**Kick-off: throwable camera ball, large and small**

We sell outdoor gadgets under our own brand, online only. Customers want pictures from where no arm or pole reaches, without flying anything. The product is a clear ball with a camera and sensors inside. You throw it, and it photographs the subject as it tumbles, then sends the pictures by radio. Each set holds a large ball and a pocket-sized one. The works are the attraction, so they must be visible through the shell.

We plan 10,000 sets a year. A set should cost us no more than €140 to make, to sell at €349.

Needs:

- The large ball is caught with two hands: at most 200 mm across. The small one is at most 75 mm. Together they weigh at most 800 g.
- Both survive a fall of 3 m onto turf or 1 m onto concrete. That also covers a parcel dropped at the door. Dead-on-arrival units would sink us.
- Pictures must be usable while the ball tumbles at up to five turns a second. The view is at least 100° wide in the large ball and 90° in the small one.
- The large ball knows its attitude, its position and the outside air pressure. It runs for two hours at 3 W.
- Both charge from a USB-C cable at 5 V.
- The owner reaches the large ball's charging socket, memory card and switch without taking the shell apart. A skidding landing can put 6 N m of twist on anything that opens, and it must stay shut.
- Lenses use the common M12 × 0.5 mount, so that we can change supplier.
- Use is outdoors in dry weather. Neither ball has to float or take rain.

Returned units should come apart with ordinary tools, so that we can replace a board or a cell instead of scrapping the ball. Processes and suppliers are open.

## Design

**What a landing does to the boards**

The fall decides almost everything. Bolt the boards to a hard shell that gives 0.5 mm, and a 1 m fall stops them at 1,000 / 0.5 = 2,000 g on average. If they get 3 mm, the average drops to 333 g, with a peak near twice that for a linear spring. So the electronics must float inside the shell. Filling the ball with foam would do it, but it hides the works and blocks the lens. I choose a stiff core on a few soft, clear supports.

At 200 mm the shell alone would weigh about 390 g, against 316 g at 180 mm (mass grows with the square of the radius). That would take most of the spare mass, so the large ball is 180 mm, with a 2.5 mm wall. The small one is 68 mm.

I don't steady the camera mechanically. A gimbal that follows five turns a second adds motors and bearings that must also survive the landing. A gyroscope and the processor can pick the moment and level the picture instead. Five turns a second is 1,800°/s, so a rolling shutter that reads out in 15 ms would skew the picture by 27°. I therefore buy a global-shutter imager of 752 by 480 pixels.

**The large core**

There are three parallel boards. The main board, 148 mm across, lies 4 mm behind the centre. Its upper edge ends close to the pole, so the charging socket, card and switch go there, below a lid. The 132 mm rear board carries the radio and satellite receiver. The camera board stands 50 mm ahead of the main board. That matters for the picture: from 53 mm ahead of the centre, a 120° view crosses a patch of shell about 42 mm in radius. From the centre it would be 76 mm, with far more seam and slots in it.

Stacking the boards on one another is the cheap way. But the rear board group weighs 52 g, and at 630 g it pushes with 0.052 × 9.81 × 630 = 320 N, which the main board would have to pass on. Instead a ribbed carrier behind the main board is the chassis. Six posts on a 108 mm circle take the main board at one end and the rear board, 32 mm away, at the other.

The camera board sees about 300 N. Three straight pillars of 4.2 mm square section, fixed at both ends, would bend at 100 × 50 / 2 / 12.3 = 200 MPa, and polycarbonate yields near 60. The stand therefore has six sloping struts of about that section. They triangulate the board and carry the load mostly along their length. I estimate up to 29 MPa, still to be tested.

Six hollow TPU cones button into the carrier and point at the ball's centre. They leave 6.5 mm of free travel across the optical axis, about 10 mm tail first and about 18 mm lens first. The core weighs 295 g and brings 0.295 × 9.81 × 1 = 2.9 J from 1 m. I estimate 630 g over 3 mm across the axis, 470 g over 4 mm tail first and 310 g over 7 mm lens first. Ribs 6.5 mm high on the shell keep each foot in place.

Lens first, a 3 m fall onto firm turf takes 10 to 12 mm by estimate. With full corners, the camera board would touch a screw boss of the shell after 9.4 mm and bend. So two of its corners are cut back to 52 mm on either side of the axis, and the board passes about 3 mm inside the bosses. That costs 1.3 cm² of room for parts. What it meets next is the raised rim of a slot, 86.7 mm from the ball's centre. The board's edge lies up to 56.8 mm from the axis and 47.6 mm ahead of the centre, which leaves √(86.7² − 56.8²) − 47.6 = 17.9 mm.

The cell holds 2,000 mAh × 3.7 V = 7.4 Wh. It lies on foam on the carrier's tray, under a screwed cradle.

**A shell that opens without opening itself**

The shell is clear polycarbonate, because acrylic is too brittle for this. At 10,000 a year, injection moulding pays. The cost aim then says: no slides in the two big moulds. So the 16 slots in each half, which let outside air reach the pressure sensor, run along meridians and are drafted along the pole. The cavity's own steel forms them. It also forms four tunnels in the lower half, through which 2.9 × 19 mm screws pull the halves together over a lapped seam.

The lid is a bayonet that turns 25°. Its two spring detents hold 0.3 N m, a twentieth of the skid load, and stiffer ones would defeat the fingers. So an M3 screw, held in an insert in the lid, drops its tip into an ear of the shell, 33.5 mm from the pole. It sees 6 / 0.0335 = 180 N, which bears on the 3.5 mm ear at 180 / (3 × 3.5) = 17 MPa. Nine turns free the lid.

The upper half is gated on that ear, over the lens. The window fills first, and the melt fronts meet behind the core.

**The small ball**

A second carrier with its own cushions and cradle would need three more moulds. One silicone boot does all three jobs: it holds the cell, grips notches in the single board, and stands between the halves. The 32 g core then sees up to 800 g over 2.5 to 3 mm, by estimate.

A silicone bung closes the charging port, and pressing it works the main switch. The imager type and the lens holder are the same as in the large ball, which saves another mould. The holder is black glass-filled nylon, tapped M12 × 0.5, with an M2 set screw to lock the focus.

**Cables, assembly and repair**

A 24-way flat cable with a bow of slack runs inside the stand to the camera board. A 12-way harness passes through a notch in the rear board's edge to a socket on its outer face, so it can be plugged in last. Nothing is wired to the shell.

The camera board is focused and locked first. Then the cushions, main board, stand, camera board, cell, cradle and rear board go onto the carrier. The core drops into the lower half, the upper half is screwed on, and the lid follows. Repair runs backwards with a screwdriver: four screws free the core whole.

**Check against the brief**

- **Size:** met, 180 and 68 mm against 200 and 75 mm.
- **Mass:** met by estimate. I budgeted 600 g for the pair. The pieces add up to about 615 + 75 = 690 g, which is over my budget and under the 800 g limit.
- **1 m onto concrete:** to be tested. The large core's estimated travel stays inside the free room in all three directions. The small core's room is yet to be worked out.
- **3 m onto turf:** to be tested. On firm ground I expect 10 to 12 mm of travel lens first, where 17.9 mm is free with the camera board's corners cut back. Lens-first drops must show that this room is enough, as the 12 mm is an estimate. Across the axis it would be about 3 × 12 / 7 = 5.1 mm of 6.5, and the stand's 29 MPa would become 50, so stand and carrier must be calculated for this fall.
- **Tumbling:** to be tested. The large ball has 752 pixels over 120°, so one pixel passes in about 0.09 ms at full spin. Sharp pictures need bright light.
- **View:** met by the bought lenses, 120° and 100° against 100° and 90°, if quoted across this imager's width, which the makers must confirm. The seam, some slots and a few ribs lie in the large ball's picture, and their effect is to be tested.
- **Attitude, position, air pressure:** each has its own sensor. How well the satellite receiver holds its fix in a tumbling ball is to be tested.
- **Two hours at 3 W:** met, 7.4 / 3 = 2.5 h from a new cell. At 80% capacity it gives 1.97 h and is due for replacement. The supply's full 1.2 A would leave 1.7 h, so the average draw must be measured.
- **USB-C and M12 × 0.5:** both lenses have the M12 thread. The charging sockets aren't in the model yet.
- **Dry outdoor use:** to be tested. The boards need varnish, which isn't specified yet, as dust and damp grass can get in through the open slots.
- **Access:** the lid opens with the shell closed, but the socket, card holder and switch must still be drawn to show their reach. On the large ball every charge, card change or turn of the main switch needs a screwdriver. That is the price of a lid meant to stay shut in a skid, and the buyer has yet to agree to it.
- **6 N m on the lid:** to be tested. The ear has margin, and the insert's grip in its boss is the part to prove. The force acts about 4 mm below the insert's middle, so calculate its tilting too.
- **Visible works:** met. The carrier, stand, cradle, cushions and boot are clear too.
- **Repair:** met.
- **€140:** not costed; quotes are needed before release. The large ball's slide-free halves, six identical cushions, the shared lens holder and the single boot serve it.

Two more weak spots. A spare cell wired the wrong way round could overheat or catch fire. So the main board and the small ball's board each have a transistor in the cell's ground lead. It shuts off as soon as the socket's ground contact stands at a higher voltage than its plus contact, also while charging. Before release this must be tried on both boards with a reversed cell and with an empty one, with and without the charging cable. Packs must still be ordered to our pinout. And the small ball's 300 mAh cell lasts only about 36 minutes at its full 0.5 A; the buyer must say whether that is enough.

design.py (build123d, millimetres) builds the pieces and their assembly, and ends with product, the parts list, where each made piece names the folder of its shop programs. Its other words: bodies: what moves as one, the first standing still; joins: how the copies of a body hold; joints: a tree, each at 0 in the pose drawn; after: joints that move first; holds_by: the pair that keeps a setting, or hand, or load; stops: copies that meet at the end of a range; followers: pushed along until they touch; cables: drawn only; order: each copy with the way it comes from, and how far; show: about six seconds of the product at work; comes_out: pulls right out; spins: how it spins; beside: lies by the product; in_place: wound, tied or threaded where it sits; limbs: a latch, tab or flap that bends as part of its piece; yearly: how many are made in a year; spec: the ratings, loads, sizes and flows of such a product; turn: leaves its place by turning. Part 1 of 2:

FILE: design.py
"""Throwable camera ball: a clear slotted shell round a cushioned core of three boards, and its small one-board sister."""
import math
from functools import cache

from build123d import *


# Rated for a fall of 3 m onto turf or 1 m onto concrete. If the shell gave nothing, the large core (295 g) would then meet up to 630 g
# over 3 mm across its axis, 470 g over 4 mm tail first and 310 g over 7 mm lens first; the small core (32 g) up to 800 g over 2.5 to 3 mm.

ON_FLOOR = (Align.CENTER, Align.CENTER, Align.MIN)
DRAFT = 1
BORE_DRAFT = 0.6

# Shell
BALL_R = 90
WALL = 2.5
ROOM_R = BALL_R - WALL
ROOT_R = ROOM_R + 1  # ribs and bosses are rooted this far out, inside the wall
LAP_DEPTH, LAP_PLAY, LIP_WALL = 3, 0.5, 1
KEY_WIDTH = 6  # clocks the halves, behind the core
SLOTS = 16
SLOT_PITCH = 360 / SLOTS
SLOT_LATITUDES = (13, 53)
SLOT_WIDTH, RECESS_WIDTH, RIM_WIDTH = 1.9, 4.6, 6  # at the seam's end; the draft widens them toward the pole
RECESS_DEPTH, RIM_HEIGHT = 0.6, 0.8  # a slot's border is sunk outside and raised inside
RIB_WIDTH, RIB_HEIGHT, RIB_LATITUDES = 1.2, 0.8, (14, 50)
BLADE_Z = (10, 55, 76)
SEAM_SCREWS, SEAM_SCREW_R, SEAM_SCREW_START = 4, 83, 45
SEAM_BOSS_D, SEAM_HOLE, SEAM_PILOT_DEPTH = 6.4, 3.6, 12
TUNNEL_D, TUNNEL_BORE, TUNNEL_START, TUNNEL_SEAT = 10, 6.4, 6, 8.5
TAP29_PILOT, TAP22_PILOT = 2.5, 1.9  # at the mouth of a cored hole
HOLE_29, HOLE_22 = 3.2, 2.4

# Lid and bayonet
LID_R, LID_PLAY = 45, 0.2
LEDGE_TOP, LEDGE_THICK, LEDGE_R = 75.5, 2.2, 41.3
LEDGE_UNDER = LEDGE_TOP - LEDGE_THICK
SKIRT_R, SKIRT_WALL, SKIRT_END = 41, 1.8, 71
LUGS, LUG_WIDTH, LUG_REACH, LUG_PLAY, LUG_LEAD = 4, 11, 44, 0.25, 0.5
LID_HOME, LID_TWIST = 32, 25
STOP_WIDTH, STOP_HEIGHT = 2, 2.3
ARMS, ARM_START, ARM_WIDTH, ARM_SLIT, ARM_ARC, ARM_ROOT, ARM_SINK = 2, 90, 2.2, 1.2, 20, 8, 0.3  # detent arms in the ledge, 0.3 N m in all
ARM_UNDER = LEDGE_UNDER - STOP_HEIGHT
NUB_ANGLE, NUB_D, NUB_BITE, NUB_PLAY = 8, 2.6, 0.5, 0.1
NUB_R = SKIRT_R - NUB_BITE + NUB_D / 2
DIMPLE_D, DIMPLE_SPAN, DIMPLE_FLOOR, DIMPLE_WALL = 13, 40, 83.5, 2
# The lid's screw stays in its insert; its tip bolts the lid to an ear of the ledge, over the lens
BOLT_R, BOLT_SEAT, BOLT_POCKET, BOLT_BOSS_D, BOLT_HOLE = 33.5, 79.8, 6.2, 9, 3.4
BOLT_THREAD, BOLT_PITCH, BOLT_LENGTH, BOLT_TURNS, INSERT_D, INSERT_LENGTH = 3, 0.5, 8, 9, 4, 4  # M3
EAR_D, EAR_ROOT, EAR_THICK, EAR_ARC = 9, 18, 3.5, 24

# Core: x and y lie in the boards, z is the optical axis, the origin is the ball's centre
CORE_TILT, CORE_ROLL = 12, -30
CORE_TOP = 90 - CORE_ROLL  # the way to the lid, as an angle on the boards
BOARD = 1.6
MAIN_R, MAIN_FRONT = 74, -4
MAIN_BACK = MAIN_FRONT - BOARD
STAND_HEIGHT, CARRIER_HEIGHT = 50, 32
REAR_R, REAR_FRONT = 66, MAIN_BACK - CARRIER_HEIGHT
REAR_BACK = REAR_FRONT - BOARD
CAMERA_BACK = MAIN_FRONT + STAND_HEIGHT
CAMERA_FRONT = CAMERA_BACK + BOARD
CAMERA_WIDTH, CAMERA_HEIGHT, CAMERA_RISE, CAMERA_CORNER = 96, 92, 5, 6
CAMERA_SIDES, CAMERA_SIDE_FOOT = (46, 62), -30  # its straight left and right edges
CAMERA_REACH = 52  # to either side of the ball: lens first, the board passes about 3 mm inside the shell's screw bosses
CAMERA_EYE, CAMERA_EYE_D = (-5, 42), 10
CAMERA_HOLES = [(42, CAMERA_RISE + side * 20) for side in (1, -1)]  # at both ends of its row of pads
HARNESS_NOTCH, HARNESS_NOTCH_FLOOR = 18, 47  # in the rear board's edge

# Carrier: a ribbed frame that takes the cushions, the cell and all three boards, so that no board bears another
POST_COUNT, POST_R, POST_D, POST_PILOT_DEPTH = 6, 54, 7, 15
STANDOFF, FRAME_RIB, FRAME_TOP, TRAY = 1.5, 2.2, 17.5, 2  # only the posts touch the main board
TRAY_TOP = STANDOFF + TRAY
MOUNT_WIDTH, MOUNT_START, MOUNT_WALL, MOUNT_SINK = 15, 61.5, 3, 0.5  # the box that a cushion is buttoned into

# Stand: six struts that triangulate the camera board on three of the carrier's posts
HEAD_R, HEAD_D, HEAD_LENGTH, HEAD_PILOT_DEPTH = 30, 6.6, 11, 9.5
STAND_FOOT_D, STAND_FOOT, STAND_SEAT_D, STRUT_WIDTH, STRUT_DEPTH = 9, 6.5, 6, 4.2, 4.2

# Cushions: hollow cones that point at the ball's centre; the core has 6.5 mm of free travel across its axis, about 10 tail first and 18 lens first
CUSHION_ANGLES = [side * angle for angle in (41, 90, 139) for side in (1, -1)]  # from the way to the lid
CUSHION_LEAN, MOUNT_R, CUSHION_SQUEEZE = 12, 73.5, 0.5
SHOULDER_D, FOOT_D, FOOT_RIM, CUSHION_WALL, CUSHION_BASE = 15, 20, 3, 1.5, 6
STEM_D, BUTTON_D, BUTTON_LENGTH, PIT_D = 7, 8.4, 3.5, 3.4
SEAT_TOP_R, SEAT_PLAY, CHEEK, SEAT_STOP, SEAT_STOP_SPAN = 81, 0.2, 2.6, 1.5, 9  # the shell's ribs round each foot

# Cell and cradle on the carrier's tray
CELL = (37, 69, 5.5)
CELL_PLAY, PAD_FREE, PAD_FITTED, PAD_SIZE, PAD_CORNER = 0.4, 3, 2, (32, 62), 3
CRADLE_WALL, CRADLE_WINDOW, CRADLE_BOSS_D = 2.3, (26, 56), 6.4
CRADLE_SCREW_AT, CRADLE_EAR, CRADLE_EAR_WIDTH = 42, 3.5, 17
CRADLE_ROOM = PAD_FITTED + CELL[2]
CRADLE_HEIGHT = CRADLE_ROOM + CRADLE_WALL
PEG_D, PEG_LENGTH, PEG_SPAN, PEG_PAD_D = 2, 1.8, 42, 4
LEAD_X, LEAD_Z, LEAD_GAP = 14, 3, 6.6

# Optics
LENS_THREAD, LENS_PITCH = 12, 0.5  # S-mount, M12 x 0.5
FOCUS_TURNS = (-2, 19)  # from far focus: in, and out until it leaves its holder
HOOD_D, HOOD_HEIGHT, HOOD_GAP, FRONT_GLASS_D = 32, 5.5, 1.5, 20
BARREL_END = 4.5  # of either lens, above the imager's plate
HOLDER_D, HOLDER_HEIGHT, HOLDER_SPAN, HOLDER_BOSS_D = 16.4, 12, 20, 4.8
HOLDER_CORED, HOLDER_TAP_DRILL, LENS_SINK, HOLDER_SCREW = 11, 11.5, 12.6, 7
SPIGOT_D, SPIGOT_HEIGHT, SPIGOT_HOLE = 14.8, 1.4, 15
LOCK_THREAD, LOCK_DRILL, LOCK_Z, LOCK_RIB, LOCK_REACH, LOCK_LENGTH = 2, 1.6, 9, 4.4, 10, 4
FILTER_D, FILTER_THICK = 9, 0.5
PLATE_D, PLATE_THICK, IMAGER_CHIP = 26, 1, (7, 7, 1.5)
PLATE_FLAT = 9.5  # the flex leaves from this flat
FLEX_WIDTH, FLEX_THICK, FLEX_BEND, FLEX_Z = 12.5, 0.3, 4, 0.7  # FFC, 24 ways at 0.5 mm
SHIM, SHIM_SIDE, SHIM_CORNER, SHIM_NOTCH, SHIM_NOTCH_CORNER = 0.25, 27, 11, 3, 1  # film that parts the small imager's plate from the board's copper
FLEX_LEVEL = FLEX_Z - SHIM - PLATE_THICK  # where the tail leaves the plate, below its face
SMALL_FLEX_BEND, SMALL_FLEX_ARC = 2, 45  # a bow with 0.6 mm of slack
RIBBON_BEND, RIBBON_ARC = 9, 74
HOLDER_BACK = CAMERA_BACK - HOLDER_HEIGHT

# Sockets and their places on the boards (x, y, angle)
FFC_UPRIGHT, FFC_FLOOR = (15.4, 4.4, 5.8), 1  # Molex 502231
FFC_FLAT, FFC_FLAT_DEPTH = (15.2, 5.7, 2), 3.5  # Hirose FH12
GH_SOCKET, GH_MATED, GH_PITCH, GH_WAYS = (18.3, 4.3, 4.1), 7.3, 1.25, 12  # JST GH
PH_SOCKET, PH_MATED, PH_PITCH = (7.9, 4.5, 6), 8, 2  # JST PH
SH_SOCKET, SH_MATED, SH_PITCH = (5, 2.9, 4.3), 6.3, 1  # JST SH
SOCKET_WALL, SOCKET_FLOOR, PLUG_GRIP = 0.5, 1.2, 0.02
RIBBON_AT = (30, CAMERA_RISE, 90)
IMAGER_SOCKET_AT = (0, -21, 0)
# These three lie square to the carrier: x across, y toward the lid
MAIN_HARNESS_AT, REAR_HARNESS_AT = (22, -40, 0), (22, -38, 0)
CELL_SOCKET_AT = (32, 40, 270)

# Small ball: z is its pole and optical axis, the origin is its centre
SMALL_R, SMALL_WALL = 34, 2.4
SMALL_ROOM_R = SMALL_R - SMALL_WALL
SMALL_AT, SMALL_TILT, SMALL_HEADING, SMALL_ROLL = (105, 76), 21, -133, 200
SMALL_ROOT_R = SMALL_R - SMALL_WALL / 2
SMALL_LIP_WALL, SMALL_LAP, SMALL_LAP_PLAY = 1.1, 2.4, 0.2
SMALL_SCREWS, SMALL_SCREW_R, SMALL_SCREW_START, SMALL_BOSS_D, SMALL_PILOT_DEPTH = 4, 29.3, 45, 4.8, 11
SMALL_TUNNEL_D, SMALL_TUNNEL_BORE, SMALL_TUNNEL_SEAT = 7, 4.6, 3
SMALL_BOARD_R, SMALL_BOARD, SMALL_TOP = 24, 1.2, -10
SMALL_UNDER = SMALL_TOP - SMALL_BOARD
SMALL_CELL, SMALL_CELL_TOP = (20.5, 27, 7.3), SMALL_UNDER - 4  # a 702025 pack at its largest, with its protection board
SMALL_CELL_FLOOR = SMALL_CELL_TOP - SMALL_CELL[2]
SMALL_PAD, SMALL_PAD_FREE, SMALL_PAD_Y = (12, 12), 6, 6  # between the cell and the bare board
MODULE_PAD, MODULE_PAD_FREE, MODULE_PAD_Y = (17, 11), 2.4, -8  # between the cell and the radio module's 2.4 mm can
# Boot: a soft tub for the cell, with four pillars that grip the board and stand between the two halves
TUB_WALL, SMALL_LEAD_X, SMALL_LEAD_GAP, SMALL_LEAD_DROP = 1.2, 5, 4.5, 4
PILLAR_WIDTH, PILLAR_ROOT, PILLAR_IN, PILLAR_OUT, BOOT_SQUEEZE = 9.6, 11, 18.5, 28.5, 0.2
NOTCH_R, NOTCH_WIDTH, NOTCH_CORNER, JAW_GRIP = 21, 10, 1, 0.1
KEEPER_R, KEEPER_D, KEEPER_BORE, KEEPER_WEB, STUD_HEIGHT = 22.3, 6, 3.6, 1.2, 3  # a hollow post of the upper half takes each pillar's stud
PORT, PORT_CORNER, PORT_Z = (13, 12), 2.5, -10.7  # takes a USB Type-C plug's 12.35 x 6.5 body, on the far side
BUNG_FLANGE, BUNG_SINK, BUNG_BEAD, BUNG_WALL, NAIL_NOTCH = 1, 0.8, 0.6, 1.1, 4
SWITCH_TIP, PLUNGER_D, PLUNGER_FLARE, PLUNGER_PLAY, PLUNGER_Z = SMALL_BOARD_R + 0.1, 3, 12, 0.5, SMALL_UNDER - 0.8  # the bung is also the main switch's key
CONE_RING_D, CONE_RING, CONE_TIP_D, CONE_HEIGHT = 17, 3, 7, 7
SMALL_FLEX_AT = (0, 18.2, 0)
SMALL_CELL_SOCKET_AT = (-5, 18.5, 90)


def polar(radius, angle):
    return radius * math.cos(math.radians(angle)), radius * math.sin(math.radians(angle))


def leg(hypotenuse, other):
    return math.sqrt(hypotenuse**2 - other**2)


def slope(angle):
    return math.tan(math.radians(angle))


CENTRE = Pos(0, 0, BALL_R)
LEAN = Rot(0, 90 - CORE_TILT, 0) * Rot(0, 0, 90 + CORE_ROLL)
CORE = CENTRE * LEAN
SMALL = Pos(*SMALL_AT, SMALL_R) * Rot(0, 0, SMALL_HEADING) * Rot(0, SMALL_TILT, 0) * Rot(0, 0, SMALL_ROLL)
FLIP = Rot(180, 0, 0)
SQUARE = Rot(0, 0, CORE_TOP - 90)  # turns the boards' y toward the lid
CUSHION_PLACES = [Rot(0, 0, CORE_TOP + angle) * Rot(0, 90 + CUSHION_LEAN, 0) * Pos(0, 0, MOUNT_R) for angle in CUSHION_ANGLES]
MOUNT_PLACES = [Pos(0, 0, MAIN_BACK) * Rot(0, 0, 90 + angle) * Rot(0, 90 - CUSHION_LEAN, 0) * Pos(0, 0, MOUNT_R) for angle in CUSHION_ANGLES]  # the same, on the carrier
POSTS = [polar(POST_R, 360 / POST_COUNT * k) for k in range(POST_COUNT)]
STAND_FEET, PLAIN_POSTS = POSTS[::2], POSTS[1::2]
STAND_HEADS = [polar(HEAD_R, 360 / POST_COUNT * k) for k in range(1, POST_COUNT, 2)]
FRAME_X, FRAME_Y = polar(POST_R, 180 / POST_COUNT)  # the carrier's side ribs and inner rungs meet in four of its posts
CARRIER_PEGS = [polar(side * FRAME_X, CORE_TOP - 90) for side in (1, -1)]  # on the main board
SEAM_POSTS = [SEAM_SCREW_START + 360 / SEAM_SCREWS * k for k in range(SEAM_SCREWS)]
SMALL_POSTS = [SMALL_SCREW_START + 360 / SMALL_SCREWS * k for k in range(SMALL_SCREWS)]
HOLDER_POSTS = [(side * HOLDER_SPAN / 2, 0) for side in (1, -1)]
CRADLE_EARS = [(0, side * CRADLE_SCREW_AT) for side in (1, -1)]
CRADLE_PEGS = [(side * PEG_SPAN / 2, 0) for side in (1, -1)]


def squared(at):
    """A place (x, y, angle) that is given square to the carrier, in the boards' own axes."""
    x, y, _ = (SQUARE * Pos(*at[:2])).position
    return x, y, at[2] + CORE_TOP - 90


def peg(diameter, start, end, draft):
    """A round along z that has its diameter at start and grows by the draft toward end."""
    return ring((0, start), (diameter / 2, start), (diameter / 2 + abs(end - start) * slope(draft), end), (0, end))


def wedge(width, start, end, draft, length):
    """A bar from x = 0 to length that has its width at the height start and grows by the draft toward end."""
    far = width / 2 + abs(end - start) * slope(draft)
    with BuildPart() as part:
        with BuildSketch(Plane.YZ):
            Polygon((-width / 2, start), (width / 2, start), (far, end), (-far, end), align=None)
        extrude(amount=length, dir=(1, 0, 0))
    return part.part


def dome(outer, inner=0):
    """Half a ball above z = 0, hollow if it has an inner radius."""
    with BuildPart() as part:
        with BuildSketch(Plane.XZ):
            Circle(outer)
            if inner:
                Circle(inner, mode=Mode.SUBTRACT)
            Rectangle(outer, outer, align=Align.MIN, mode=Mode.INTERSECT)
        revolve(axis=Axis.Z)
    return part.part


def ring(*corners):
    """The body of revolution about z of an outline of (radius, z) corners."""
    with BuildPart() as part:
        with BuildSketch(Plane.XZ):
            Polygon(*corners, align=None)
        revolve(axis=Axis.Z)
    return part.part


def blade(width, latitudes, inner, outer, margin=0):
    """A round-ended strip along the meridian at +x between two spheres, drafted along the pole; its end near the seam slopes at 45 degrees."""
    (low_r, low_z), (high_r, _) = (polar(BALL_R, latitude) for latitude in latitudes)
    foot, knee, top = BLADE_Z
    near, far = high_r - margin, low_r - low_z + 1.5 * margin
    with BuildPart() as part:
        with BuildSketch(Plane.XZ):
            Polygon((far + foot, foot), (far + top, top), (near, top), (near + (top - knee) * slope(DRAFT), knee), (near + RIM_WIDTH, knee), (far + foot - 2 * RIM_WIDTH, foot), align=None)
        extrude(amount=RIM_WIDTH, both=True)
        add(wedge(width, foot, top, BORE_DRAFT, 2 * BALL_R), mode=Mode.INTERSECT)
        for end, start in ((-1, foot), (0, knee)):
            fillet(part.faces().sort_by(Axis.X)[end].edges().sort_by(SortBy.LENGTH)[-2:], 0.42 * width + (start - foot) * slope(BORE_DRAFT))
        add(dome(outer, inner), rotation=(0, 0, 180), mode=Mode.INTERSECT)
    return part.part


def slot_cutters():
    with BuildPart() as cutter:
        add(blade(SLOT_WIDTH, SLOT_LATITUDES, ROOM_R - RIM_HEIGHT - 0.3, BALL_R))
        add(blade(RECESS_WIDTH, SLOT_LATITUDES, BALL_R - RECESS_DEPTH, BALL_R + 1, (RECESS_WIDTH - SLOT_WIDTH) / 2))
    return [Rot(0, 0, SLOT_PITCH * (k + 0.5)) * cutter.part for k in range(SLOTS)]


def feet(side):
    """Heading and latitude of each cushion's foot that reaches into one half (1 upper, -1 lower), with that half's dome along +z."""
    axes = [(LEAN * place).position.normalized() for place in CUSHION_PLACES]
    return [(math.degrees(math.atan2(a.Y * side, a.X)), math.degrees(math.asin(a.Z * side))) for a in axes if a.Z * side * ROOM_R > -FOOT_D / 2]


def seat(latitude):
    """The seat of one foot, on the meridian at +x: a cheek on each side, and two stop ribs toward the pole."""
    half = FOOT_D / 2 + SEAT_PLAY
    stop = leg(half, (SEAT_STOP_SPAN - SEAT_STOP) / 2)
    axis = Rot(0, 90 - latitude, 0)
    inner = (axis * Pos(-stop - SEAT_STOP, 0, leg(SEAT_TOP_R, stop))).position
    outer = (axis * Pos(half, 0, ROOT_R + 1)).position
    base = max(0, (axis * Pos(half, 0, SEAT_TOP_R)).position.Z - half)
    with BuildPart() as part:
        with Locations((inner.X - 1, SEAT_STOP_SPAN / 2), (inner.X - 1, -SEAT_STOP_SPAN / 2)):
            add(wedge(SEAT_STOP, inner.Z - half, BALL_R, BORE_DRAFT, FOOT_D))
        with Locations(axis * Pos(-stop, 0)):
            Box(BALL_R, BALL_R, 2 * BALL_R, align=(Align.MIN, Align.CENTER, Align.MIN), mode=Mode.SUBTRACT)
        with Locations((inner.X - 1, half + CHEEK / 2), (inner.X - 1, -half - CHEEK / 2)):
            add(wedge(CHEEK, base, BALL_R, BORE_DRAFT, outer.X - inner.X + 1))
        with Locations(Pos(inner) * Rot(0, -BORE_DRAFT, 0)):
            Box(BALL_R, BALL_R, 2 * BALL_R, align=(Align.MAX, Align.CENTER, Align.CENTER), mode=Mode.SUBTRACT)
        add(dome(ROOT_R, SEAT_TOP_R), rotation=(0, 0, 180), mode=Mode.INTERSECT)
    return part.part


def footprint(latitude):
    """The patch of wall between a seat's cheeks, which no rim or rib may cross."""
    inner, outer = (polar(ROOM_R, latitude + side * math.degrees((FOOT_D / 2 + 1) / ROOM_R))[0] for side in (1, -1))
    with BuildPart() as part:
        with Locations((inner, 0)):
            Box(outer - inner, FOOT_D + CHEEK, BALL_R, align=(Align.MIN, Align.CENTER, Align.MIN))
    return part.part


@cache
def slotted_dome(side):
    """What both halves share: the wall, the rimmed slots, the ribs between them and the cushions' seats."""
    rim = blade(RIM_WIDTH, SLOT_LATITUDES, ROOM_R - RIM_HEIGHT, ROOT_R, (RIM_WIDTH - SLOT_WIDTH) / 2)
    rib = blade(RIB_WIDTH, RIB_LATITUDES, ROOM_R - RIB_HEIGHT, ROOT_R)
    # No rib crosses the lens's window, a screw boss or a seat.
    taken = [0, *SEAM_POSTS, *(heading for heading, _ in feet(side))]
    free = [SLOT_PITCH * k for k in range(SLOTS) if all(abs((SLOT_PITCH * k - t + 180) % 360 - 180) > 0.8 * SLOT_PITCH for t in taken)]
    with BuildPart() as rims:
        add([Rot(0, 0, SLOT_PITCH * (k + 0.5)) * rim for k in range(SLOTS)])
        add([Rot(0, 0, heading) * footprint(latitude) for heading, latitude in feet(side) if latitude > SLOT_LATITUDES[0]], mode=Mode.SUBTRACT)
    with BuildPart() as part:
        add(dome(BALL_R, ROOM_R))
        add(rims.part)
        add([Rot(0, 0, angle) * rib for angle in free])
        add([Rot(0, 0, heading) * seat(latitude) for heading, latitude in feet(side)])
        add(slot_cutters(), mode=Mode.SUBTRACT)
    return part.part


def seam_boss(diameter, start, at=SEAM_SCREW_R, root_r=ROOT_R):
    """A drafted column at +x, webbed to the wall, from start up into the dome."""
    height = 0.7 * root_r
    root = diameter + 2 * height * slope(BORE_DRAFT)
    with BuildPart() as column:
        with BuildSketch():
            with Locations((at, 0)):
                Circle(root / 2)
                Rectangle(root + WALL, root, align=(Align.MIN, Align.CENTER))
        extrude(amount=height, taper=BORE_DRAFT)
    return (Pos(0, 0, start + height) * FLIP * column.part) & dome(root_r)


def tunnel_bores():
    return [Pos(*polar(SEAM_SCREW_R, angle)) * peg(TUNNEL_BORE, TUNNEL_SEAT, BALL_R / 2, BORE_DRAFT) for angle in SEAM_POSTS]


def make_lower_half():
    """Dome along +z, lip below the seam."""
    lean = LAP_DEPTH * slope(DRAFT)
    with BuildPart() as part:
        add(slotted_dome(-1))
        add(ring((ROOM_R, 0), (ROOM_R + lean, -LAP_DEPTH), (ROOM_R + LIP_WALL - 0.4, -LAP_DEPTH), (ROOM_R + LIP_WALL - lean, 0.4 - LAP_DEPTH), (ROOM_R + LIP_WALL, 0)))
        with Locations((-ROOM_R, 0, -LAP_DEPTH)):
            Box(2 * WALL, KEY_WIDTH + 2 * LAP_PLAY, LAP_DEPTH, align=ON_FLOOR, mode=Mode.SUBTRACT)
        with PolarLocations(0, SEAM_SCREWS, SEAM_SCREW_START):
            add(seam_boss(SEAM_BOSS_D, 0))
            add(seam_boss(TUNNEL_D, TUNNEL_START))
        add(tunnel_bores(), mode=Mode.SUBTRACT)
        with PolarLocations(SEAM_SCREW_R, SEAM_SCREWS, SEAM_SCREW_START):
            add(peg(SEAM_HOLE, TUNNEL_SEAT, 0, BORE_DRAFT), mode=Mode.SUBTRACT)
    return part.part


def make_upper_half():
    rebate, depth = ROOM_R + LIP_WALL + LAP_PLAY, LAP_DEPTH + LAP_PLAY
    lean = depth * slope(DRAFT)
    arm_out = LEDGE_R + ARM_WIDTH
    with BuildPart() as part:
        add(slotted_dome(1))
        with PolarLocations(0, SEAM_SCREWS, SEAM_SCREW_START):
            add(seam_boss(SEAM_BOSS_D, 0))
        with PolarLocations(SEAM_SCREW_R, SEAM_SCREWS, SEAM_SCREW_START):
            add(peg(TAP29_PILOT, 0, SEAM_PILOT_DEPTH, -BORE_DRAFT), mode=Mode.SUBTRACT)
            Cone(HOLE_29 / 2, TAP29_PILOT / 2 - 0.1, 0.6, align=ON_FLOOR, mode=Mode.SUBTRACT)
        add(ring((ROOM_R - 0.4, 0), (rebate, 0), (rebate - lean, depth), (ROOM_R - 0.4 + lean, depth)), mode=Mode.SUBTRACT)
        with Locations((-ROOM_R - WALL / 2 + 0.2, 0, 0.2)):
            Box(WALL - 1, KEY_WIDTH, depth, align=ON_FLOOR)
        # Lid opening with its ledge
        add(ring((0, LEDGE_UNDER), (LID_R, LEDGE_UNDER), (LID_R, BALL_R + 1), (0, BALL_R + 1)), mode=Mode.SUBTRACT)
        add(ring((LEDGE_R, LEDGE_UNDER), (leg(ROOT_R, LEDGE_UNDER), LEDGE_UNDER), (leg(ROOT_R, LEDGE_TOP), LEDGE_TOP), (LEDGE_R + 0.4, LEDGE_TOP), (LEDGE_R, LEDGE_TOP - 0.4)))
        with BuildSketch(Plane.XY.offset(LEDGE_UNDER)):
            with PolarLocations(0, LUGS, LID_HOME + LID_TWIST):
                Rectangle(LUG_REACH + LID_PLAY, LUG_WIDTH + 2 * LID_PLAY, align=(Align.MIN, Align.CENTER))
        extrude(amount=LEDGE_THICK, mode=Mode.SUBTRACT)
        # Stop ribs at both ends of each lug's way
        with BuildSketch(Plane.XY.offset(LEDGE_UNDER)):
            for angle, side in ((LID_HOME, -1), (LID_HOME + LID_TWIST, 1)):
                with PolarLocations(0, LUGS, angle):
                    with Locations((LEDGE_R, side * (LUG_WIDTH / 2 + STOP_WIDTH / 2 + (LID_PLAY if side > 0 else 0)))):
                        Rectangle(LID_R - LEDGE_R, STOP_WIDTH, align=(Align.MIN, Align.CENTER))
        extrude(amount=-STOP_HEIGHT)
        # Ear for the lid's screw
        with BuildSketch(Plane.XY.offset(LEDGE_TOP)) as ear:
            Polygon((BOLT_R - EAR_D / 2, -EAR_D / 2), (LID_R + 2, -EAR_ROOT / 2), (LID_R + 2, EAR_ROOT / 2), (BOLT_R - EAR_D / 2, EAR_D / 2), align=None)
            fillet(ear.vertices().group_by(Axis.X)[0], EAR_D / 3)
            with Locations((BOLT_R, 0)):
                Circle(BOLT_HOLE / 2, mode=Mode.SUBTRACT)
        extrude(amount=-EAR_THICK)
        # Detent arms, each deepened by a rib and freed by a slit
        for k in range(ARMS):
            root = ARM_START + 360 / ARMS * k - ARM_ARC / 2
            with BuildSketch(Plane.XY.offset(ARM_UNDER)):
                Polygon((0, 0), polar(BALL_R, root - ARM_ROOT), polar(BALL_R, root + ARM_ARC + 1), align=None)
                Circle(arm_out + ARM_SLIT / 4, mode=Mode.INTERSECT)
                Circle(LEDGE_R, mode=Mode.SUBTRACT)
            extrude(amount=STOP_HEIGHT)
            with BuildSketch(Plane.XY.offset(ARM_UNDER)):
                with BuildLine():
                    slit = CenterArc((0, 0), arm_out + ARM_SLIT / 2, root, ARM_ARC + 1)
                SlotArc(slit, ARM_SLIT)
                with PolarLocations(0, 1, root + ARM_ARC + 1):
                    Rectangle(arm_out + ARM_SLIT / 2, ARM_SLIT + 0.2, align=(Align.MIN, Align.CENTER))
            extrude(amount=LEDGE_TOP - ARM_UNDER, mode=Mode.SUBTRACT)
            with BuildSketch(Plane.XY.offset(LEDGE_TOP)):
                Polygon((0, 0), polar(LID_R, root - 2), polar(LID_R, root + ARM_ARC / 2), polar(LID_R, root + ARM_ARC + 1), align=None)
                Circle(arm_out + ARM_SLIT / 2, mode=Mode.INTERSECT)
            extrude(amount=-ARM_SINK, mode=Mode.SUBTRACT)
        with Locations((0, 0, ARM_UNDER)), PolarLocations(NUB_R, ARMS, ARM_START + NUB_ANGLE):
            Cylinder(NUB_D / 2, LEDGE_TOP - ARM_UNDER - 0.5, align=ON_FLOOR)
    return part.part


def dimple_pockets():
    with BuildPart() as part:
        add(peg(DIMPLE_D, DIMPLE_FLOOR, BALL_R + 1, 3 * DRAFT))
        fillet(part.edges().group_by(Axis.Z)[0], DIMPLE_WALL)
    return [Pos(side * DIMPLE_SPAN / 2, 0) * part.part for side in (1, -1)]


def bolt_pocket():
    """Sinks the screw's head under the lid's face, and takes its insert."""
    with BuildPart() as part:
        with PolarLocations(BOLT_R, 1, -LID_HOME):
            add(peg(BOLT_POCKET, BOLT_SEAT, BALL_R, DRAFT))
            add(peg(INSERT_D, BOLT_SEAT - INSERT_LENGTH, BOLT_SEAT, 0))
    return part.part


def make_lid():
    edge, inside = LID_R - LID_PLAY, SKIRT_R - SKIRT_WALL
    lean = (LEDGE_TOP - SKIRT_END) * slope(DRAFT)
    lug_top, half = LEDGE_UNDER - LUG_PLAY, LUG_WIDTH / 2
    with BuildPart() as boss:
        add(peg(DIMPLE_D + 2 * DIMPLE_WALL, DIMPLE_FLOOR - DIMPLE_WALL, BALL_R, 3 * DRAFT))
        fillet(boss.edges().group_by(Axis.Z)[0], 2 * DIMPLE_WALL)
    with BuildPart() as part:
        with BuildSketch(Plane.XZ):
            with BuildLine():
                crown = RadiusArc((0, BALL_R), (edge, leg(BALL_R, edge)), BALL_R)
                under = RadiusArc((0, ROOM_R), (inside - 2 * lean, leg(ROOM_R, inside - 2 * lean)), ROOM_R)
                Polyline(crown @ 1, (edge, LEDGE_TOP), (SKIRT_R, LEDGE_TOP), (SKIRT_R - lean, SKIRT_END + LUG_LEAD), (SKIRT_R - lean - LUG_LEAD, SKIRT_END), (inside, SKIRT_END), under @ 1)
                Line(under @ 0, crown @ 0)
            make_face()
        revolve(axis=Axis.Z)
        add([Pos(side * DIMPLE_SPAN / 2, 0) * boss.part & dome(ROOT_R) for side in (1, -1)])
        add(dimple_pockets(), mode=Mode.SUBTRACT)
        add(Pos(*polar(BOLT_R, -LID_HOME)) * peg(BOLT_BOSS_D, BOLT_SEAT - INSERT_LENGTH, BALL_R, DRAFT) & dome(ROOT_R))
        add(bolt_pocket(), mode=Mode.SUBTRACT)
        # The skirt is open where the ear passes
        with BuildSketch(Plane.XY.offset(SKIRT_END)):
            Polygon((0, 0), polar(BALL_R, -LID_HOME - LID_TWIST - EAR_ARC / 2), polar(BALL_R, EAR_ARC / 2 - LID_HOME), align=None)
        extrude(amount=LEDGE_TOP - SKIRT_END, mode=Mode.SUBTRACT)
        for k in range(LUGS):
            with BuildSketch(Plane.YZ.rotated((0, 0, 360 / LUGS * k)).offset(inside + 0.3)):
                Polygon((-half, SKIRT_END), (half, SKIRT_END), (half, lug_top - LUG_LEAD), (half - 2 * LUG_LEAD, lug_top), (2 * LUG_LEAD - half, lug_top), (-half, lug_top - LUG_LEAD), align=None)
            extrude(amount=LUG_REACH - inside - 0.3)
        # Detent grooves: locked, and open
        for angle in (NUB_ANGLE - LID_HOME, NUB_ANGLE - LID_HOME - LID_TWIST):
            with Locations((0, 0, SKIRT_END)), PolarLocations(NUB_R, ARMS, ARM_START + angle):
                Cylinder(NUB_D / 2 + NUB_PLAY, LEDGE_TOP - SKIRT_END, align=ON_FLOOR, mode=Mode.SUBTRACT)
    return part.part


def make_main_board():
    with BuildPart() as part:
        Cylinder(MAIN_R, BOARD, align=ON_FLOOR)
        with Locations(*POSTS):
            Hole(HOLE_29 / 2)
        with Locations(*CARRIER_PEGS):
            Hole(PEG_D / 2 + 0.1)
    return part.part


def make_rear_board():
    with BuildPart() as part:
        with BuildSketch():
            Circle(REAR_R)
            with Locations(SQUARE * Pos(REAR_HARNESS_AT[0], -HARNESS_NOTCH_FLOOR)):
                RectangleRounded(HARNESS_NOTCH, REAR_R / 2, 2, align=(Align.CENTER, Align.MAX), mode=Mode.SUBTRACT)
        extrude(amount=BOARD)
        with Locations(*POSTS):
            Hole(HOLE_29 / 2)
    return part.part


def make_camera_board():
    x, top, foot = CAMERA_WIDTH / 2, CAMERA_HEIGHT / 2, CAMERA_SIDE_FOOT
    left, right = (foot + side for side in CAMERA_SIDES)
    with BuildPart() as part:
        with BuildSketch(Pos(0, CAMERA_RISE)) as outline:
            with BuildLine():
                ThreePointArc((x, right), (0, top), (-x, left))
                Line((-x, left), (-x, foot))
                ThreePointArc((-x, foot), (0, -top), (x, foot))
                Line((x, foot), (x, right))
            make_face()
            fillet(outline.vertices(), CAMERA_CORNER)
        extrude(amount=BOARD)
        # Two corners are cut back, clear of the shell's screw bosses
        Box(2 * CAMERA_REACH, 2 * BALL_R, 4 * BOARD, rotation=(0, 0, CORE_TOP - 90), mode=Mode.INTERSECT)
        Hole(SPIGOT_HOLE / 2)
        with Locations(CAMERA_EYE):
            Hole(CAMERA_EYE_D / 2)
        with Locations(*STAND_HEADS, *CAMERA_HOLES):
            Hole(HOLE_29 / 2)
        with Locations(*HOLDER_POSTS):
            Hole(HOLE_22 / 2)
    return part.part


def locating_peg(base):
    """A chamfered peg that points to -z from the height base."""
    tip = -PEG_LENGTH
    return ring((0, base), (0, tip), (PEG_D / 2 - 0.3, tip), (PEG_D / 2, tip + 0.3), (PEG_D / 2, base))


def frame_rib(start, end):
    run = Vector(*end) - Vector(*start)
    return Pos(*start) * Rot(0, 0, math.degrees(math.atan2(run.Y, run.X))) * wedge(FRAME_RIB, STANDOFF, FRAME_TOP, -BORE_DRAFT, run.length)


def beyond(distance):
    """What lies outside a mount's face, or outside a plane so far inside it."""
    with BuildPart() as part:
        with Locations((0, 0, -distance)):
            Box(2 * MOUNT_WIDTH, 2 * MOUNT_WIDTH, MOUNT_WIDTH, align=ON_FLOOR)
    return part.part


def mount_rooms():
    """The hollows behind the mounts' faces, open at both ends."""
    with BuildPart() as room:
        with BuildSketch():
            with Locations((MOUNT_START + FRAME_RIB, 0)):
                RectangleRounded(MOUNT_WIDTH, MOUNT_WIDTH - 2 * FRAME_RIB, 0.8, align=(Align.MIN, Align.CENTER))
        extrude(amount=FRAME_TOP, taper=BORE_DRAFT)
    return [Rot(0, 0, 90 + angle) * room.part - place * beyond(MOUNT_WALL) for angle, place in zip(CUSHION_ANGLES, MOUNT_PLACES)]


def carrier_blank():
    """The carrier as moulded; z = 0 lies on the main board's back, and y runs between the lid and the floor."""
    nose = (MOUNT_START + 2 * FRAME_RIB, (MOUNT_WIDTH - FRAME_RIB) / 2)
    with BuildPart() as mount:
        with BuildSketch(Plane.XY.offset(STANDOFF)):
            with Locations((MOUNT_START, 0)):
                RectangleRounded(MOUNT_WIDTH, MOUNT_WIDTH, 1, align=(Align.MIN, Align.CENTER))
        extrude(amount=FRAME_TOP - STANDOFF, taper=BORE_DRAFT)
    with BuildPart() as part:
        with Locations((0, 0, STANDOFF)):
            Box(2 * FRAME_X, 2 * FRAME_Y, TRAY, align=ON_FLOOR)
        for side in (1, -1):
            add(frame_rib((side * FRAME_X, -POST_R), (side * FRAME_X, POST_R)))
            add([frame_rib((-FRAME_X, side * y), (FRAME_X, side * y)) for y in (FRAME_Y, POST_R)])
            add([frame_rib((side * FRAME_X, end * FRAME_Y), (side * nose[0], end * nose[1])) for end in (1, -1)])
        add([Rot(0, 0, 90 + angle) * mount.part for angle in CUSHION_ANGLES])
        add([place * beyond(0) for place in MOUNT_PLACES], mode=Mode.SUBTRACT)
        add(mount_rooms(), mode=Mode.SUBTRACT)
        with PolarLocations(POST_R, POST_COUNT, 90):
            add(peg(POST_D, 0, STANDOFF, 0))
            add(peg(POST_D, STANDOFF, CARRIER_HEIGHT, -BORE_DRAFT))
            add(peg(TAP29_PILOT, 0, POST_PILOT_DEPTH, -BORE_DRAFT), mode=Mode.SUBTRACT)
            add(peg(TAP29_PILOT, CARRIER_HEIGHT, CARRIER_HEIGHT - POST_PILOT_DEPTH, -BORE_DRAFT), mode=Mode.SUBTRACT)
        with PolarLocations(FRAME_X, 2):
            add(locating_peg(STANDOFF))
        # Bosses and peg holes for the cradle
        boss_top = TRAY_TOP + CRADLE_HEIGHT - CRADLE_EAR
        with PolarLocations(CRADLE_SCREW_AT, 2):
            add(peg(CRADLE_BOSS_D, TRAY_TOP, boss_top, -BORE_DRAFT))
            add(wedge(CRADLE_BOSS_D / 2, TRAY_TOP, boss_top, -BORE_DRAFT, FRAME_X - CRADLE_SCREW_AT))
            add(peg(TAP29_PILOT, boss_top, STANDOFF, -BORE_DRAFT), mode=Mode.SUBTRACT)
        with Locations((0, 0, STANDOFF)), PolarLocations(PEG_SPAN / 2, 2, 90):
            Cylinder(PEG_D / 2 + 0.1, TRAY, align=ON_FLOOR, mode=Mode.SUBTRACT)
    return part.part


def make_carrier():
    with BuildPart() as part:
        add(carrier_blank())
        with Locations(*MOUNT_PLACES):
            CounterSinkHole(STEM_D / 2, STEM_D / 2 + MOUNT_SINK, MOUNT_WALL, counter_sink_angle=90)
    return part.part


def strut_places():
    """Each strut's frame: its origin in a foot, and x level toward a head."""
    runs = [(foot, Vector(*STAND_HEADS[k - step]) - Vector(*foot)) for k, foot in enumerate(STAND_FEET) for step in (0, 1)]
    return [Pos(*foot) * Rot(0, 0, math.degrees(math.atan2(run.Y, run.X))) for foot, run in runs]


STRUT_RUN = math.dist(STAND_FEET[0], STAND_HEADS[0])
STRUT_RISE = math.degrees(math.atan2(STAND_HEIGHT, STRUT_RUN))


def make_stand():
    """z = 0 lies on the main board; each strut's middle line runs from a screw there to a screw in the camera board."""
    strut = Rot(0, -STRUT_RISE, 0) * wedge(STRUT_WIDTH, STRUT_DEPTH / 2, -STRUT_DEPTH / 2, -3 * DRAFT, math.hypot(STRUT_RUN, STAND_HEIGHT))
    with BuildPart() as part:
        with Locations(*strut_places()):
            add(strut)
        Cylinder(MAIN_R, STAND_HEIGHT, align=ON_FLOOR, mode=Mode.INTERSECT)
        with Locations(*STAND_FEET):
            add(peg(STAND_FOOT_D, STAND_FOOT, 0, -DRAFT))
            add(peg(STAND_SEAT_D, STAND_FOOT, 2 * STAND_FOOT, DRAFT), mode=Mode.SUBTRACT)
            add(peg(HOLE_29, 0, STAND_FOOT, BORE_DRAFT), mode=Mode.SUBTRACT)
        with Locations(*STAND_HEADS):
            add(peg(HEAD_D, STAND_HEIGHT, STAND_HEIGHT - HEAD_LENGTH, -BORE_DRAFT))
            add(peg(TAP29_PILOT, STAND_HEIGHT, STAND_HEIGHT - HEAD_PILOT_DEPTH, -BORE_DRAFT), mode=Mode.SUBTRACT)
    return part.part


def foot_level(radius):
    """The height of a cushion's free foot at that radius, over its shoulder."""
    return leg(ROOM_R + CUSHION_SQUEEZE, radius) - MOUNT_R


def cushion_hollow():
    """A cup that folds in a landing, and a pit that lets the button shrink on its way through the mount."""
    bore, floor, pit = FOOT_D / 2 - CUSHION_WALL, SHOULDER_D / 2 - CUSHION_WALL, PIT_D / 2
    top, deep = foot_level(bore), -MOUNT_WALL - BUTTON_LENGTH / 2
    return ring((0, deep), (pit - 0.2, deep), (pit, CUSHION_BASE), (floor, CUSHION_BASE), (floor + 0.8, CUSHION_BASE + 0.8), (bore - 0.1, top - FOOT_RIM), (bore, top), (bore, top + 1), (0, top + 1))


def make_cushion():
    """The shoulder lies on z = 0, the button behind the mount's wall, and the foot toward +z."""
    stem, button, foot, bore = STEM_D / 2, BUTTON_D / 2, FOOT_D / 2, FOOT_D / 2 - CUSHION_WALL
    tip = -MOUNT_WALL - BUTTON_LENGTH
    with BuildPart() as part:
        add(ring((0, tip), (stem - 1, tip), (button, -MOUNT_WALL - 1.2), (button, -MOUNT_WALL), (stem, -MOUNT_WALL), (stem, -MOUNT_SINK), (stem + MOUNT_SINK, 0), (SHOULDER_D / 2, 0),
                 (foot, foot_level(foot) - FOOT_RIM), (foot, foot_level(foot)), (bore, foot_level(bore)), (0, foot_level(bore))))
        add(cushion_hollow(), mode=Mode.SUBTRACT)
    return part.part


def lead_notch():
    with BuildPart() as part:
        with BuildSketch():
            with Locations((LEAD_X, CELL[1] / 2 + CELL_PLAY)):
                Rectangle(LEAD_GAP, 4 * CRADLE_WALL)
        extrude(amount=LEAD_Z + 0.9, taper=3 * DRAFT)
    return part.part


def make_cradle():
    """A cage that goes over the cell; z = 0 lies on the carrier's tray."""
    width, length = (size + 2 * CELL_PLAY for size in CELL[:2])
    with BuildPart() as part:
        with BuildSketch():
            RectangleRounded(width + 2 * CRADLE_WALL, length + 2 * CRADLE_WALL, CRADLE_WALL + 0.8)
        extrude(amount=CRADLE_HEIGHT, taper=DRAFT)
        fillet(part.edges().group_by(Axis.Z)[-1], CRADLE_WALL)
        with BuildSketch(Plane.XY.offset(CRADLE_HEIGHT - CRADLE_EAR)):
            RectangleRounded(CRADLE_EAR_WIDTH, 2 * CRADLE_SCREW_AT + CRADLE_BOSS_D, CRADLE_BOSS_D / 2)
        extrude(amount=CRADLE_EAR, taper=DRAFT)
        with Locations(*CRADLE_PEGS):
            add(peg(PEG_PAD_D, 0, CRADLE_WALL, -DRAFT))
            add(locating_peg(0))
        with BuildSketch():
            RectangleRounded(width, length, 0.8)
        extrude(amount=CRADLE_ROOM, taper=DRAFT, mode=Mode.SUBTRACT)
        with BuildSketch(Plane.XY.offset(CRADLE_ROOM)):
            RectangleRounded(*CRADLE_WINDOW, 4)
        extrude(amount=CRADLE_WALL, taper=DRAFT, mode=Mode.SUBTRACT)
        add(lead_notch(), mode=Mode.SUBTRACT)
        with Locations(*CRADLE_EARS):
            add(peg(HOLE_29, 0, CRADLE_HEIGHT, BORE_DRAFT), mode=Mode.SUBTRACT)
    return part.part


def slab(width, length, height, corner):
    with BuildPart() as part:
        with BuildSketch():
            RectangleRounded(width, length, corner)
        extrude(amount=height)
    return part.part


def make_cell_pad():
    return slab(*PAD_SIZE, PAD_FREE, PAD_CORNER)


def make_small_cell_pad():
    return slab(*SMALL_PAD, SMALL_PAD_FREE, PAD_CORNER)


def make_module_pad():
    return slab(*MODULE_PAD, MODULE_PAD_FREE, PAD_CORNER)


def pouch(size):
    with BuildPart() as part:
        Box(*size, align=ON_FLOOR)
        fillet(part.edges(), 1)
    return part.part


def make_cell():
    return pouch(CELL)


def make_small_cell():
    return pouch(SMALL_CELL)


def holder_body():
    """The lens holder's outside and its two screw holes; z = 0 lies on the imager's plate."""
    with BuildPart() as part:
        add(peg(HOLDER_D, 0, HOLDER_HEIGHT, -BORE_DRAFT))
        with BuildSketch():
            SlotCenterToCenter(HOLDER_SPAN, HOLDER_BOSS_D)
        extrude(amount=HOLDER_HEIGHT, taper=BORE_DRAFT)
        with BuildSketch():
            Rectangle(LOCK_RIB, LOCK_REACH, align=(Align.CENTER, Align.MIN))
        extrude(amount=HOLDER_HEIGHT, taper=BORE_DRAFT)
        top = HOLDER_HEIGHT + SPIGOT_HEIGHT
        add(ring((0, HOLDER_HEIGHT), (SPIGOT_D / 2, HOLDER_HEIGHT), (SPIGOT_D / 2, top - 0.3), (SPIGOT_D / 2 - 0.3, top), (0, top)))
        with Locations(*HOLDER_POSTS):
            for end in (0, HOLDER_HEIGHT):
                add(peg(TAP22_PILOT, end, HOLDER_HEIGHT / 2, -BORE_DRAFT), mode=Mode.SUBTRACT)
    return part.part


def make_lens_holder():
    with BuildPart() as part:
        add(holder_body())
        with Locations((0, 0, HOLDER_HEIGHT + SPIGOT_HEIGHT)):
            CounterSinkHole(LENS_THREAD / 2, LENS_SINK / 2, counter_sink_angle=90)
        with Locations(Pos(0, LOCK_REACH, LOCK_Z) * Rot(-90, 0, 0)):
            Cylinder(LOCK_THREAD / 2, LOCK_REACH, align=(Align.CENTER, Align.CENTER, Align.MAX), mode=Mode.SUBTRACT)
    return part.part


def make_lens():
    """Wide-angle lens; z = 0 is the imager's plate. The hood's back is hollow over the holder's screw heads; its lip keeps the front glass."""
    back = HOLDER_HEIGHT + BOARD + HOOD_GAP
    front, hood, thread, glass = back + HOOD_HEIGHT, HOOD_D / 2, LENS_THREAD / 2, FRONT_GLASS_D / 2
    return ring((0, BARREL_END), (thread - 0.4, BARREL_END), (thread, BARREL_END + 0.4), (thread, back + 2), (hood - 3, back + 2), (hood - 3, back), (hood, back),
                (hood, front - 1), (hood - 1, front), (hood - 3, front), (glass + 1.5, front - 0.6), (glass - 0.6, front - 0.6), (glass - 0.6, front - 0.9),
                (glass, front - 1.2), (glass, front - 2), (0, front - 2))


def make_front_glass():
    with BuildPart() as part:
        with BuildSketch(Plane.XZ):
            with BuildLine():
                crown = TangentArc((0, 3), (FRONT_GLASS_D / 2, 0.8), tangent=(1, 0))
                Polyline(crown @ 1, (FRONT_GLASS_D / 2, 0), (0, 0), crown @ 0)
            make_face()
        revolve(axis=Axis.Z)
    return part.part


def make_cone_lens():
    back = HOLDER_HEIGHT + SPIGOT_HEIGHT + 1.2
    tip, thread = back + CONE_RING + CONE_HEIGHT, LENS_THREAD / 2
    return ring((0, BARREL_END), (thread - 0.4, BARREL_END), (thread, BARREL_END + 0.4), (thread, back), (CONE_RING_D / 2, back), (CONE_RING_D / 2, back + CONE_RING),
                (thread + 1, back + CONE_RING), (CONE_TIP_D / 2, tip), (CONE_TIP_D / 2 - 1, tip), (1, tip - 1), (0, tip - 0.7))


def make_filter():
    with BuildPart() as part:
        Cylinder(FILTER_D / 2, FILTER_THICK, align=ON_FLOOR)
    return part.part


def make_imager():
    """The chip on its steel plate, whose face is z = 0."""
    with BuildPart() as part:
        with BuildSketch():
            Circle(PLATE_D / 2)
            split(bisect_by=Plane.ZX.offset(-PLATE_FLAT))
        extrude(amount=-PLATE_THICK)
        Box(*IMAGER_CHIP, align=ON_FLOOR)
        with Locations(*HOLDER_POSTS):
            Hole(HOLE_22 / 2)
    return part.part


def make_shim():
    with BuildPart() as part:
        with BuildSketch():
            RectangleRounded(SHIM_SIDE, SHIM_SIDE, SHIM_CORNER)
            with PolarLocations((HOLDER_SPAN - SHIM_NOTCH) / 2, 2):
                RectangleRounded(SHIM_SIDE, SHIM_NOTCH, SHIM_NOTCH_CORNER, align=(Align.MIN, Align.CENTER), mode=Mode.SUBTRACT)
        extrude(amount=SHIM)
    return part.part


def flat_cable(path):
    """A flat cable along a path in the plane YZ."""
    with BuildPart() as part:
        with BuildSketch(Plane(path @ 0, x_dir=(1, 0, 0), z_dir=path % 0)):
            Rectangle(FLEX_WIDTH, FLEX_THICK)
        sweep(path=path)
    return part.part


def make_imager_flex():
    with BuildLine(Plane.YZ) as path:
        FilletPolyline((-PLATE_FLAT, FLEX_LEVEL), (IMAGER_SOCKET_AT[1], FLEX_LEVEL), (IMAGER_SOCKET_AT[1], HOLDER_HEIGHT - FFC_FLOOR), radius=FLEX_BEND)
    return flat_cable(path.wire())


def make_small_flex():
    """From the plate's flat, over a bow, to the bottom of its socket."""
    with BuildLine(Plane.YZ) as path:
        last = Line((-PLATE_FLAT, FLEX_LEVEL), (-PLATE_FLAT - 0.1, FLEX_LEVEL))
        for turn in (-1, 2, -1):
            last = JernArc(last @ 1, last % 1, SMALL_FLEX_BEND, turn * SMALL_FLEX_ARC)
        Line(last @ 1, (FFC_FLAT[1] / 2 - FFC_FLAT_DEPTH - SMALL_FLEX_AT[1], FLEX_LEVEL))
    return flat_cable(path.wire())


def make_ribbon():
    """From the main board's socket to the camera board's, with a bow of slack inside the stand."""
    straight = (STAND_HEIGHT - 2 * FFC_FLOOR - 4 * polar(RIBBON_BEND, RIBBON_ARC)[1]) / 2
    with BuildLine(Plane.YZ) as path:
        last = Line((0, FFC_FLOOR), (0, FFC_FLOOR + straight))
        for turn in (-1, 2, -1):
            last = JernArc(last @ 1, last % 1, RIBBON_BEND, turn * RIBBON_ARC)
        Line(last @ 1, (0, STAND_HEIGHT - FFC_FLOOR))
    return flat_cable(path.wire())

def make_ribbon_socket():
    with BuildPart() as part:
        Box(*FFC_UPRIGHT, align=ON_FLOOR)
        with Locations((0, 0, FFC_FLOOR)):
            Box(FLEX_WIDTH + 0.1, FLEX_THICK - 0.02, FFC_UPRIGHT[2], align=ON_FLOOR, mode=Mode.SUBTRACT)
    return part.part


def make_flex_socket():
    with BuildPart() as part:
        Box(*FFC_FLAT, align=ON_FLOOR)
        with Locations((0, -FFC_FLAT[1] / 2, FLEX_Z)):
            Box(FLEX_WIDTH + 0.1, FFC_FLAT_DEPTH, FLEX_THICK - 0.02, align=(Align.CENTER, Align.MIN, Align.CENTER), mode=Mode.SUBTRACT)
    return part.part


def plug(size, mated, grip=PLUG_GRIP):
    """A wire plug in its socket's coordinates, with a rib that keys it."""
    width, depth = (outside - 2 * (SOCKET_WALL - grip) for outside in size[:2])
    with BuildPart() as part:
        with BuildSketch(Plane.XY.offset(SOCKET_FLOOR)):
            Rectangle(width, depth)
            Rectangle(width / 4, size[1] / 2, align=(Align.CENTER, Align.MIN))
        extrude(amount=mated - SOCKET_FLOOR)
    return part.part


def socket(size, mated):
    with BuildPart() as part:
        Box(*size, align=ON_FLOOR)
        add(plug(size, mated, grip=0), mode=Mode.SUBTRACT)
    return part.part


def make_harness_socket():
    return socket(GH_SOCKET, GH_MATED)


def make_harness_plug():
    return plug(GH_SOCKET, GH_MATED)


def make_cell_socket():
    return socket(PH_SOCKET, PH_MATED)


def make_cell_plug():
    return plug(PH_SOCKET, PH_MATED)


def make_small_cell_socket():
    return socket(SH_SOCKET, SH_MATED)


def make_small_cell_plug():
    return plug(SH_SOCKET, SH_MATED)


def small_lip(play):
    """The small ball's lip, standing on the seam; with play, the rebate for it."""
    inner, outer, top = SMALL_ROOM_R - 1.5 * play, SMALL_ROOM_R + SMALL_LIP_WALL + play, SMALL_LAP + play
    lean = top * slope(BORE_DRAFT)
    return ring((inner, 0), (outer, 0), (outer - lean, top - 0.3), (outer - 0.3, top), (inner + lean, top))


def port_layer(grow, inner, outer, size=PORT, aside=0):
    """The port's outline, grown by so much, drawn along x between two spheres about the small ball's centre."""
    with BuildPart() as part:
        with BuildSketch(Plane.YZ):
            with Locations((aside, PORT_Z)):
                RectangleRounded(size[0] + 2 * grow, size[1] + 2 * grow, PORT_CORNER + grow)
        extrude(amount=2 * SMALL_R)
        add(dome(outer, inner), rotation=(180, 0, 180), mode=Mode.INTERSECT)
    return part.part


def charging_port():
    """The opening, the recess for the bung's flange, and a notch for a fingernail."""
    far = 1.8 * SMALL_R
    with BuildPart() as part:
        add(port_layer(0, SMALL_ROOM_R - 1, far))
        add(port_layer(BUNG_FLANGE + 0.1, SMALL_R - BUNG_SINK, far))
        add(port_layer(-1, SMALL_R - 1.6 * BUNG_SINK, far, (NAIL_NOTCH + 2, NAIL_NOTCH + 4), PORT[0] / 2 + BUNG_FLANGE))
    return part.part


def small_tunnel():
    return FLIP * seam_boss(SMALL_TUNNEL_D, 0, SMALL_SCREW_R, SMALL_ROOT_R)


def make_small_lower_half():
    """Dome along -z, with four screw tunnels, which also key the boot, and the charging port."""
    with BuildPart() as part:
        add(FLIP * dome(SMALL_R, SMALL_ROOM_R))
        add(small_lip(0))
        with PolarLocations(0, SMALL_SCREWS, SMALL_SCREW_START):
            add(small_tunnel())
        with PolarLocations(SMALL_SCREW_R, SMALL_SCREWS, SMALL_SCREW_START):
            add(peg(SMALL_TUNNEL_BORE, -SMALL_TUNNEL_SEAT, -SMALL_R, BORE_DRAFT), mode=Mode.SUBTRACT)
            add(peg(HOLE_22, -SMALL_TUNNEL_SEAT, 0, BORE_DRAFT), mode=Mode.SUBTRACT)
        add(charging_port(), mode=Mode.SUBTRACT)
    return part.part


def make_small_upper_half():
    """Dome along +z, with four screw bosses, each webbed to a hollow post that keeps the boot down."""
    with BuildPart() as keeper:
        with Locations((KEEPER_R, 0)):
            add(peg(KEEPER_D, 0, SMALL_R, BORE_DRAFT))
            add(wedge(KEEPER_WEB, 0, SMALL_R, BORE_DRAFT, SMALL_SCREW_R - KEEPER_R))
            add(peg(KEEPER_BORE, 0, SMALL_R, -BORE_DRAFT), mode=Mode.SUBTRACT)
            Cone(KEEPER_BORE / 2 + 0.3, KEEPER_BORE / 2 - 0.1, 0.4, align=ON_FLOOR, mode=Mode.SUBTRACT)
        add(dome(SMALL_ROOT_R), rotation=(0, 0, 180), mode=Mode.INTERSECT)
    with BuildPart() as part:
        add(dome(SMALL_R, SMALL_ROOM_R))
        with PolarLocations(0, SMALL_SCREWS, SMALL_SCREW_START):
            add(seam_boss(SMALL_BOSS_D, 0, SMALL_SCREW_R, SMALL_ROOT_R))
            add(keeper.part)
        with PolarLocations(SMALL_SCREW_R, SMALL_SCREWS, SMALL_SCREW_START):
            add(peg(TAP22_PILOT, 0, SMALL_PILOT_DEPTH, -BORE_DRAFT), mode=Mode.SUBTRACT)
        add(small_lip(SMALL_LAP_PLAY), mode=Mode.SUBTRACT)
    return part.part


def small_board_outline():
    with BuildSketch() as outline:
        Circle(SMALL_BOARD_R)
        with PolarLocations(NOTCH_R, SMALL_SCREWS, SMALL_SCREW_START):
            RectangleRounded(NOTCH_WIDTH, NOTCH_WIDTH, NOTCH_CORNER, align=(Align.MIN, Align.CENTER), mode=Mode.SUBTRACT)
    return outline.sketch


def make_small_board():
    with BuildPart() as part:
        extrude(small_board_outline(), amount=SMALL_BOARD)
        with Locations(*HOLDER_POSTS):
            Hole(HOLE_22 / 2)
    return part.part


def tub_room():
    return Pos(0, 0, SMALL_CELL_FLOOR) * slab(SMALL_CELL[0] + CELL_PLAY, SMALL_CELL[1] + CELL_PLAY, SMALL_CELL[2], 1)


def boot_notch():
    """Lets the cell's leads out of the tub."""
    return Pos(SMALL_LEAD_X, SMALL_CELL[1] / 2, SMALL_CELL_TOP - SMALL_LEAD_DROP - 1) * slab(SMALL_LEAD_GAP, 4 * TUB_WALL, SMALL_LEAD_DROP + 1, 0.5)


def make_boot():
    """In the small ball's own axes. Each pillar stands on the lower half, forks round a tunnel, and has a groove for the board's notch."""
    bottom, stud = SMALL_CELL_FLOOR - TUB_WALL, KEEPER_BORE / 2 - 0.1
    with BuildPart() as pillar:
        with BuildSketch(Plane.XZ):
            Polygon((PILLAR_ROOT, bottom), (PILLAR_OUT, bottom), (PILLAR_OUT, 0), (PILLAR_IN, 0), (PILLAR_IN, SMALL_CELL_TOP), (PILLAR_ROOT, SMALL_CELL_TOP), align=None)
        extrude(amount=PILLAR_WIDTH / 2, both=True)
        with Locations((KEEPER_R, 0)):
            add(ring((0, 0), (stud, 0), (stud, STUD_HEIGHT - 0.8), (stud - 0.6, STUD_HEIGHT), (0, STUD_HEIGHT)))
        add(small_tunnel(), mode=Mode.SUBTRACT)
        Sphere(SMALL_ROOM_R + BOOT_SQUEEZE, rotation=(90, 0, 180), mode=Mode.INTERSECT)
    with BuildPart() as part:
        with Locations((0, 0, bottom)):
            add(slab(*(size + CELL_PLAY + 2 * TUB_WALL for size in SMALL_CELL[:2]), SMALL_CELL_TOP - bottom, 1 + TUB_WALL))
        with PolarLocations(0, SMALL_SCREWS, SMALL_SCREW_START):
            add(pillar.part)
        with BuildSketch(Plane.XY.offset(SMALL_UNDER + JAW_GRIP)):
            add(small_board_outline())
        extrude(amount=SMALL_BOARD - 2 * JAW_GRIP, mode=Mode.SUBTRACT)
        add(tub_room(), mode=Mode.SUBTRACT)
        add(boot_notch(), mode=Mode.SUBTRACT)
    return part.part
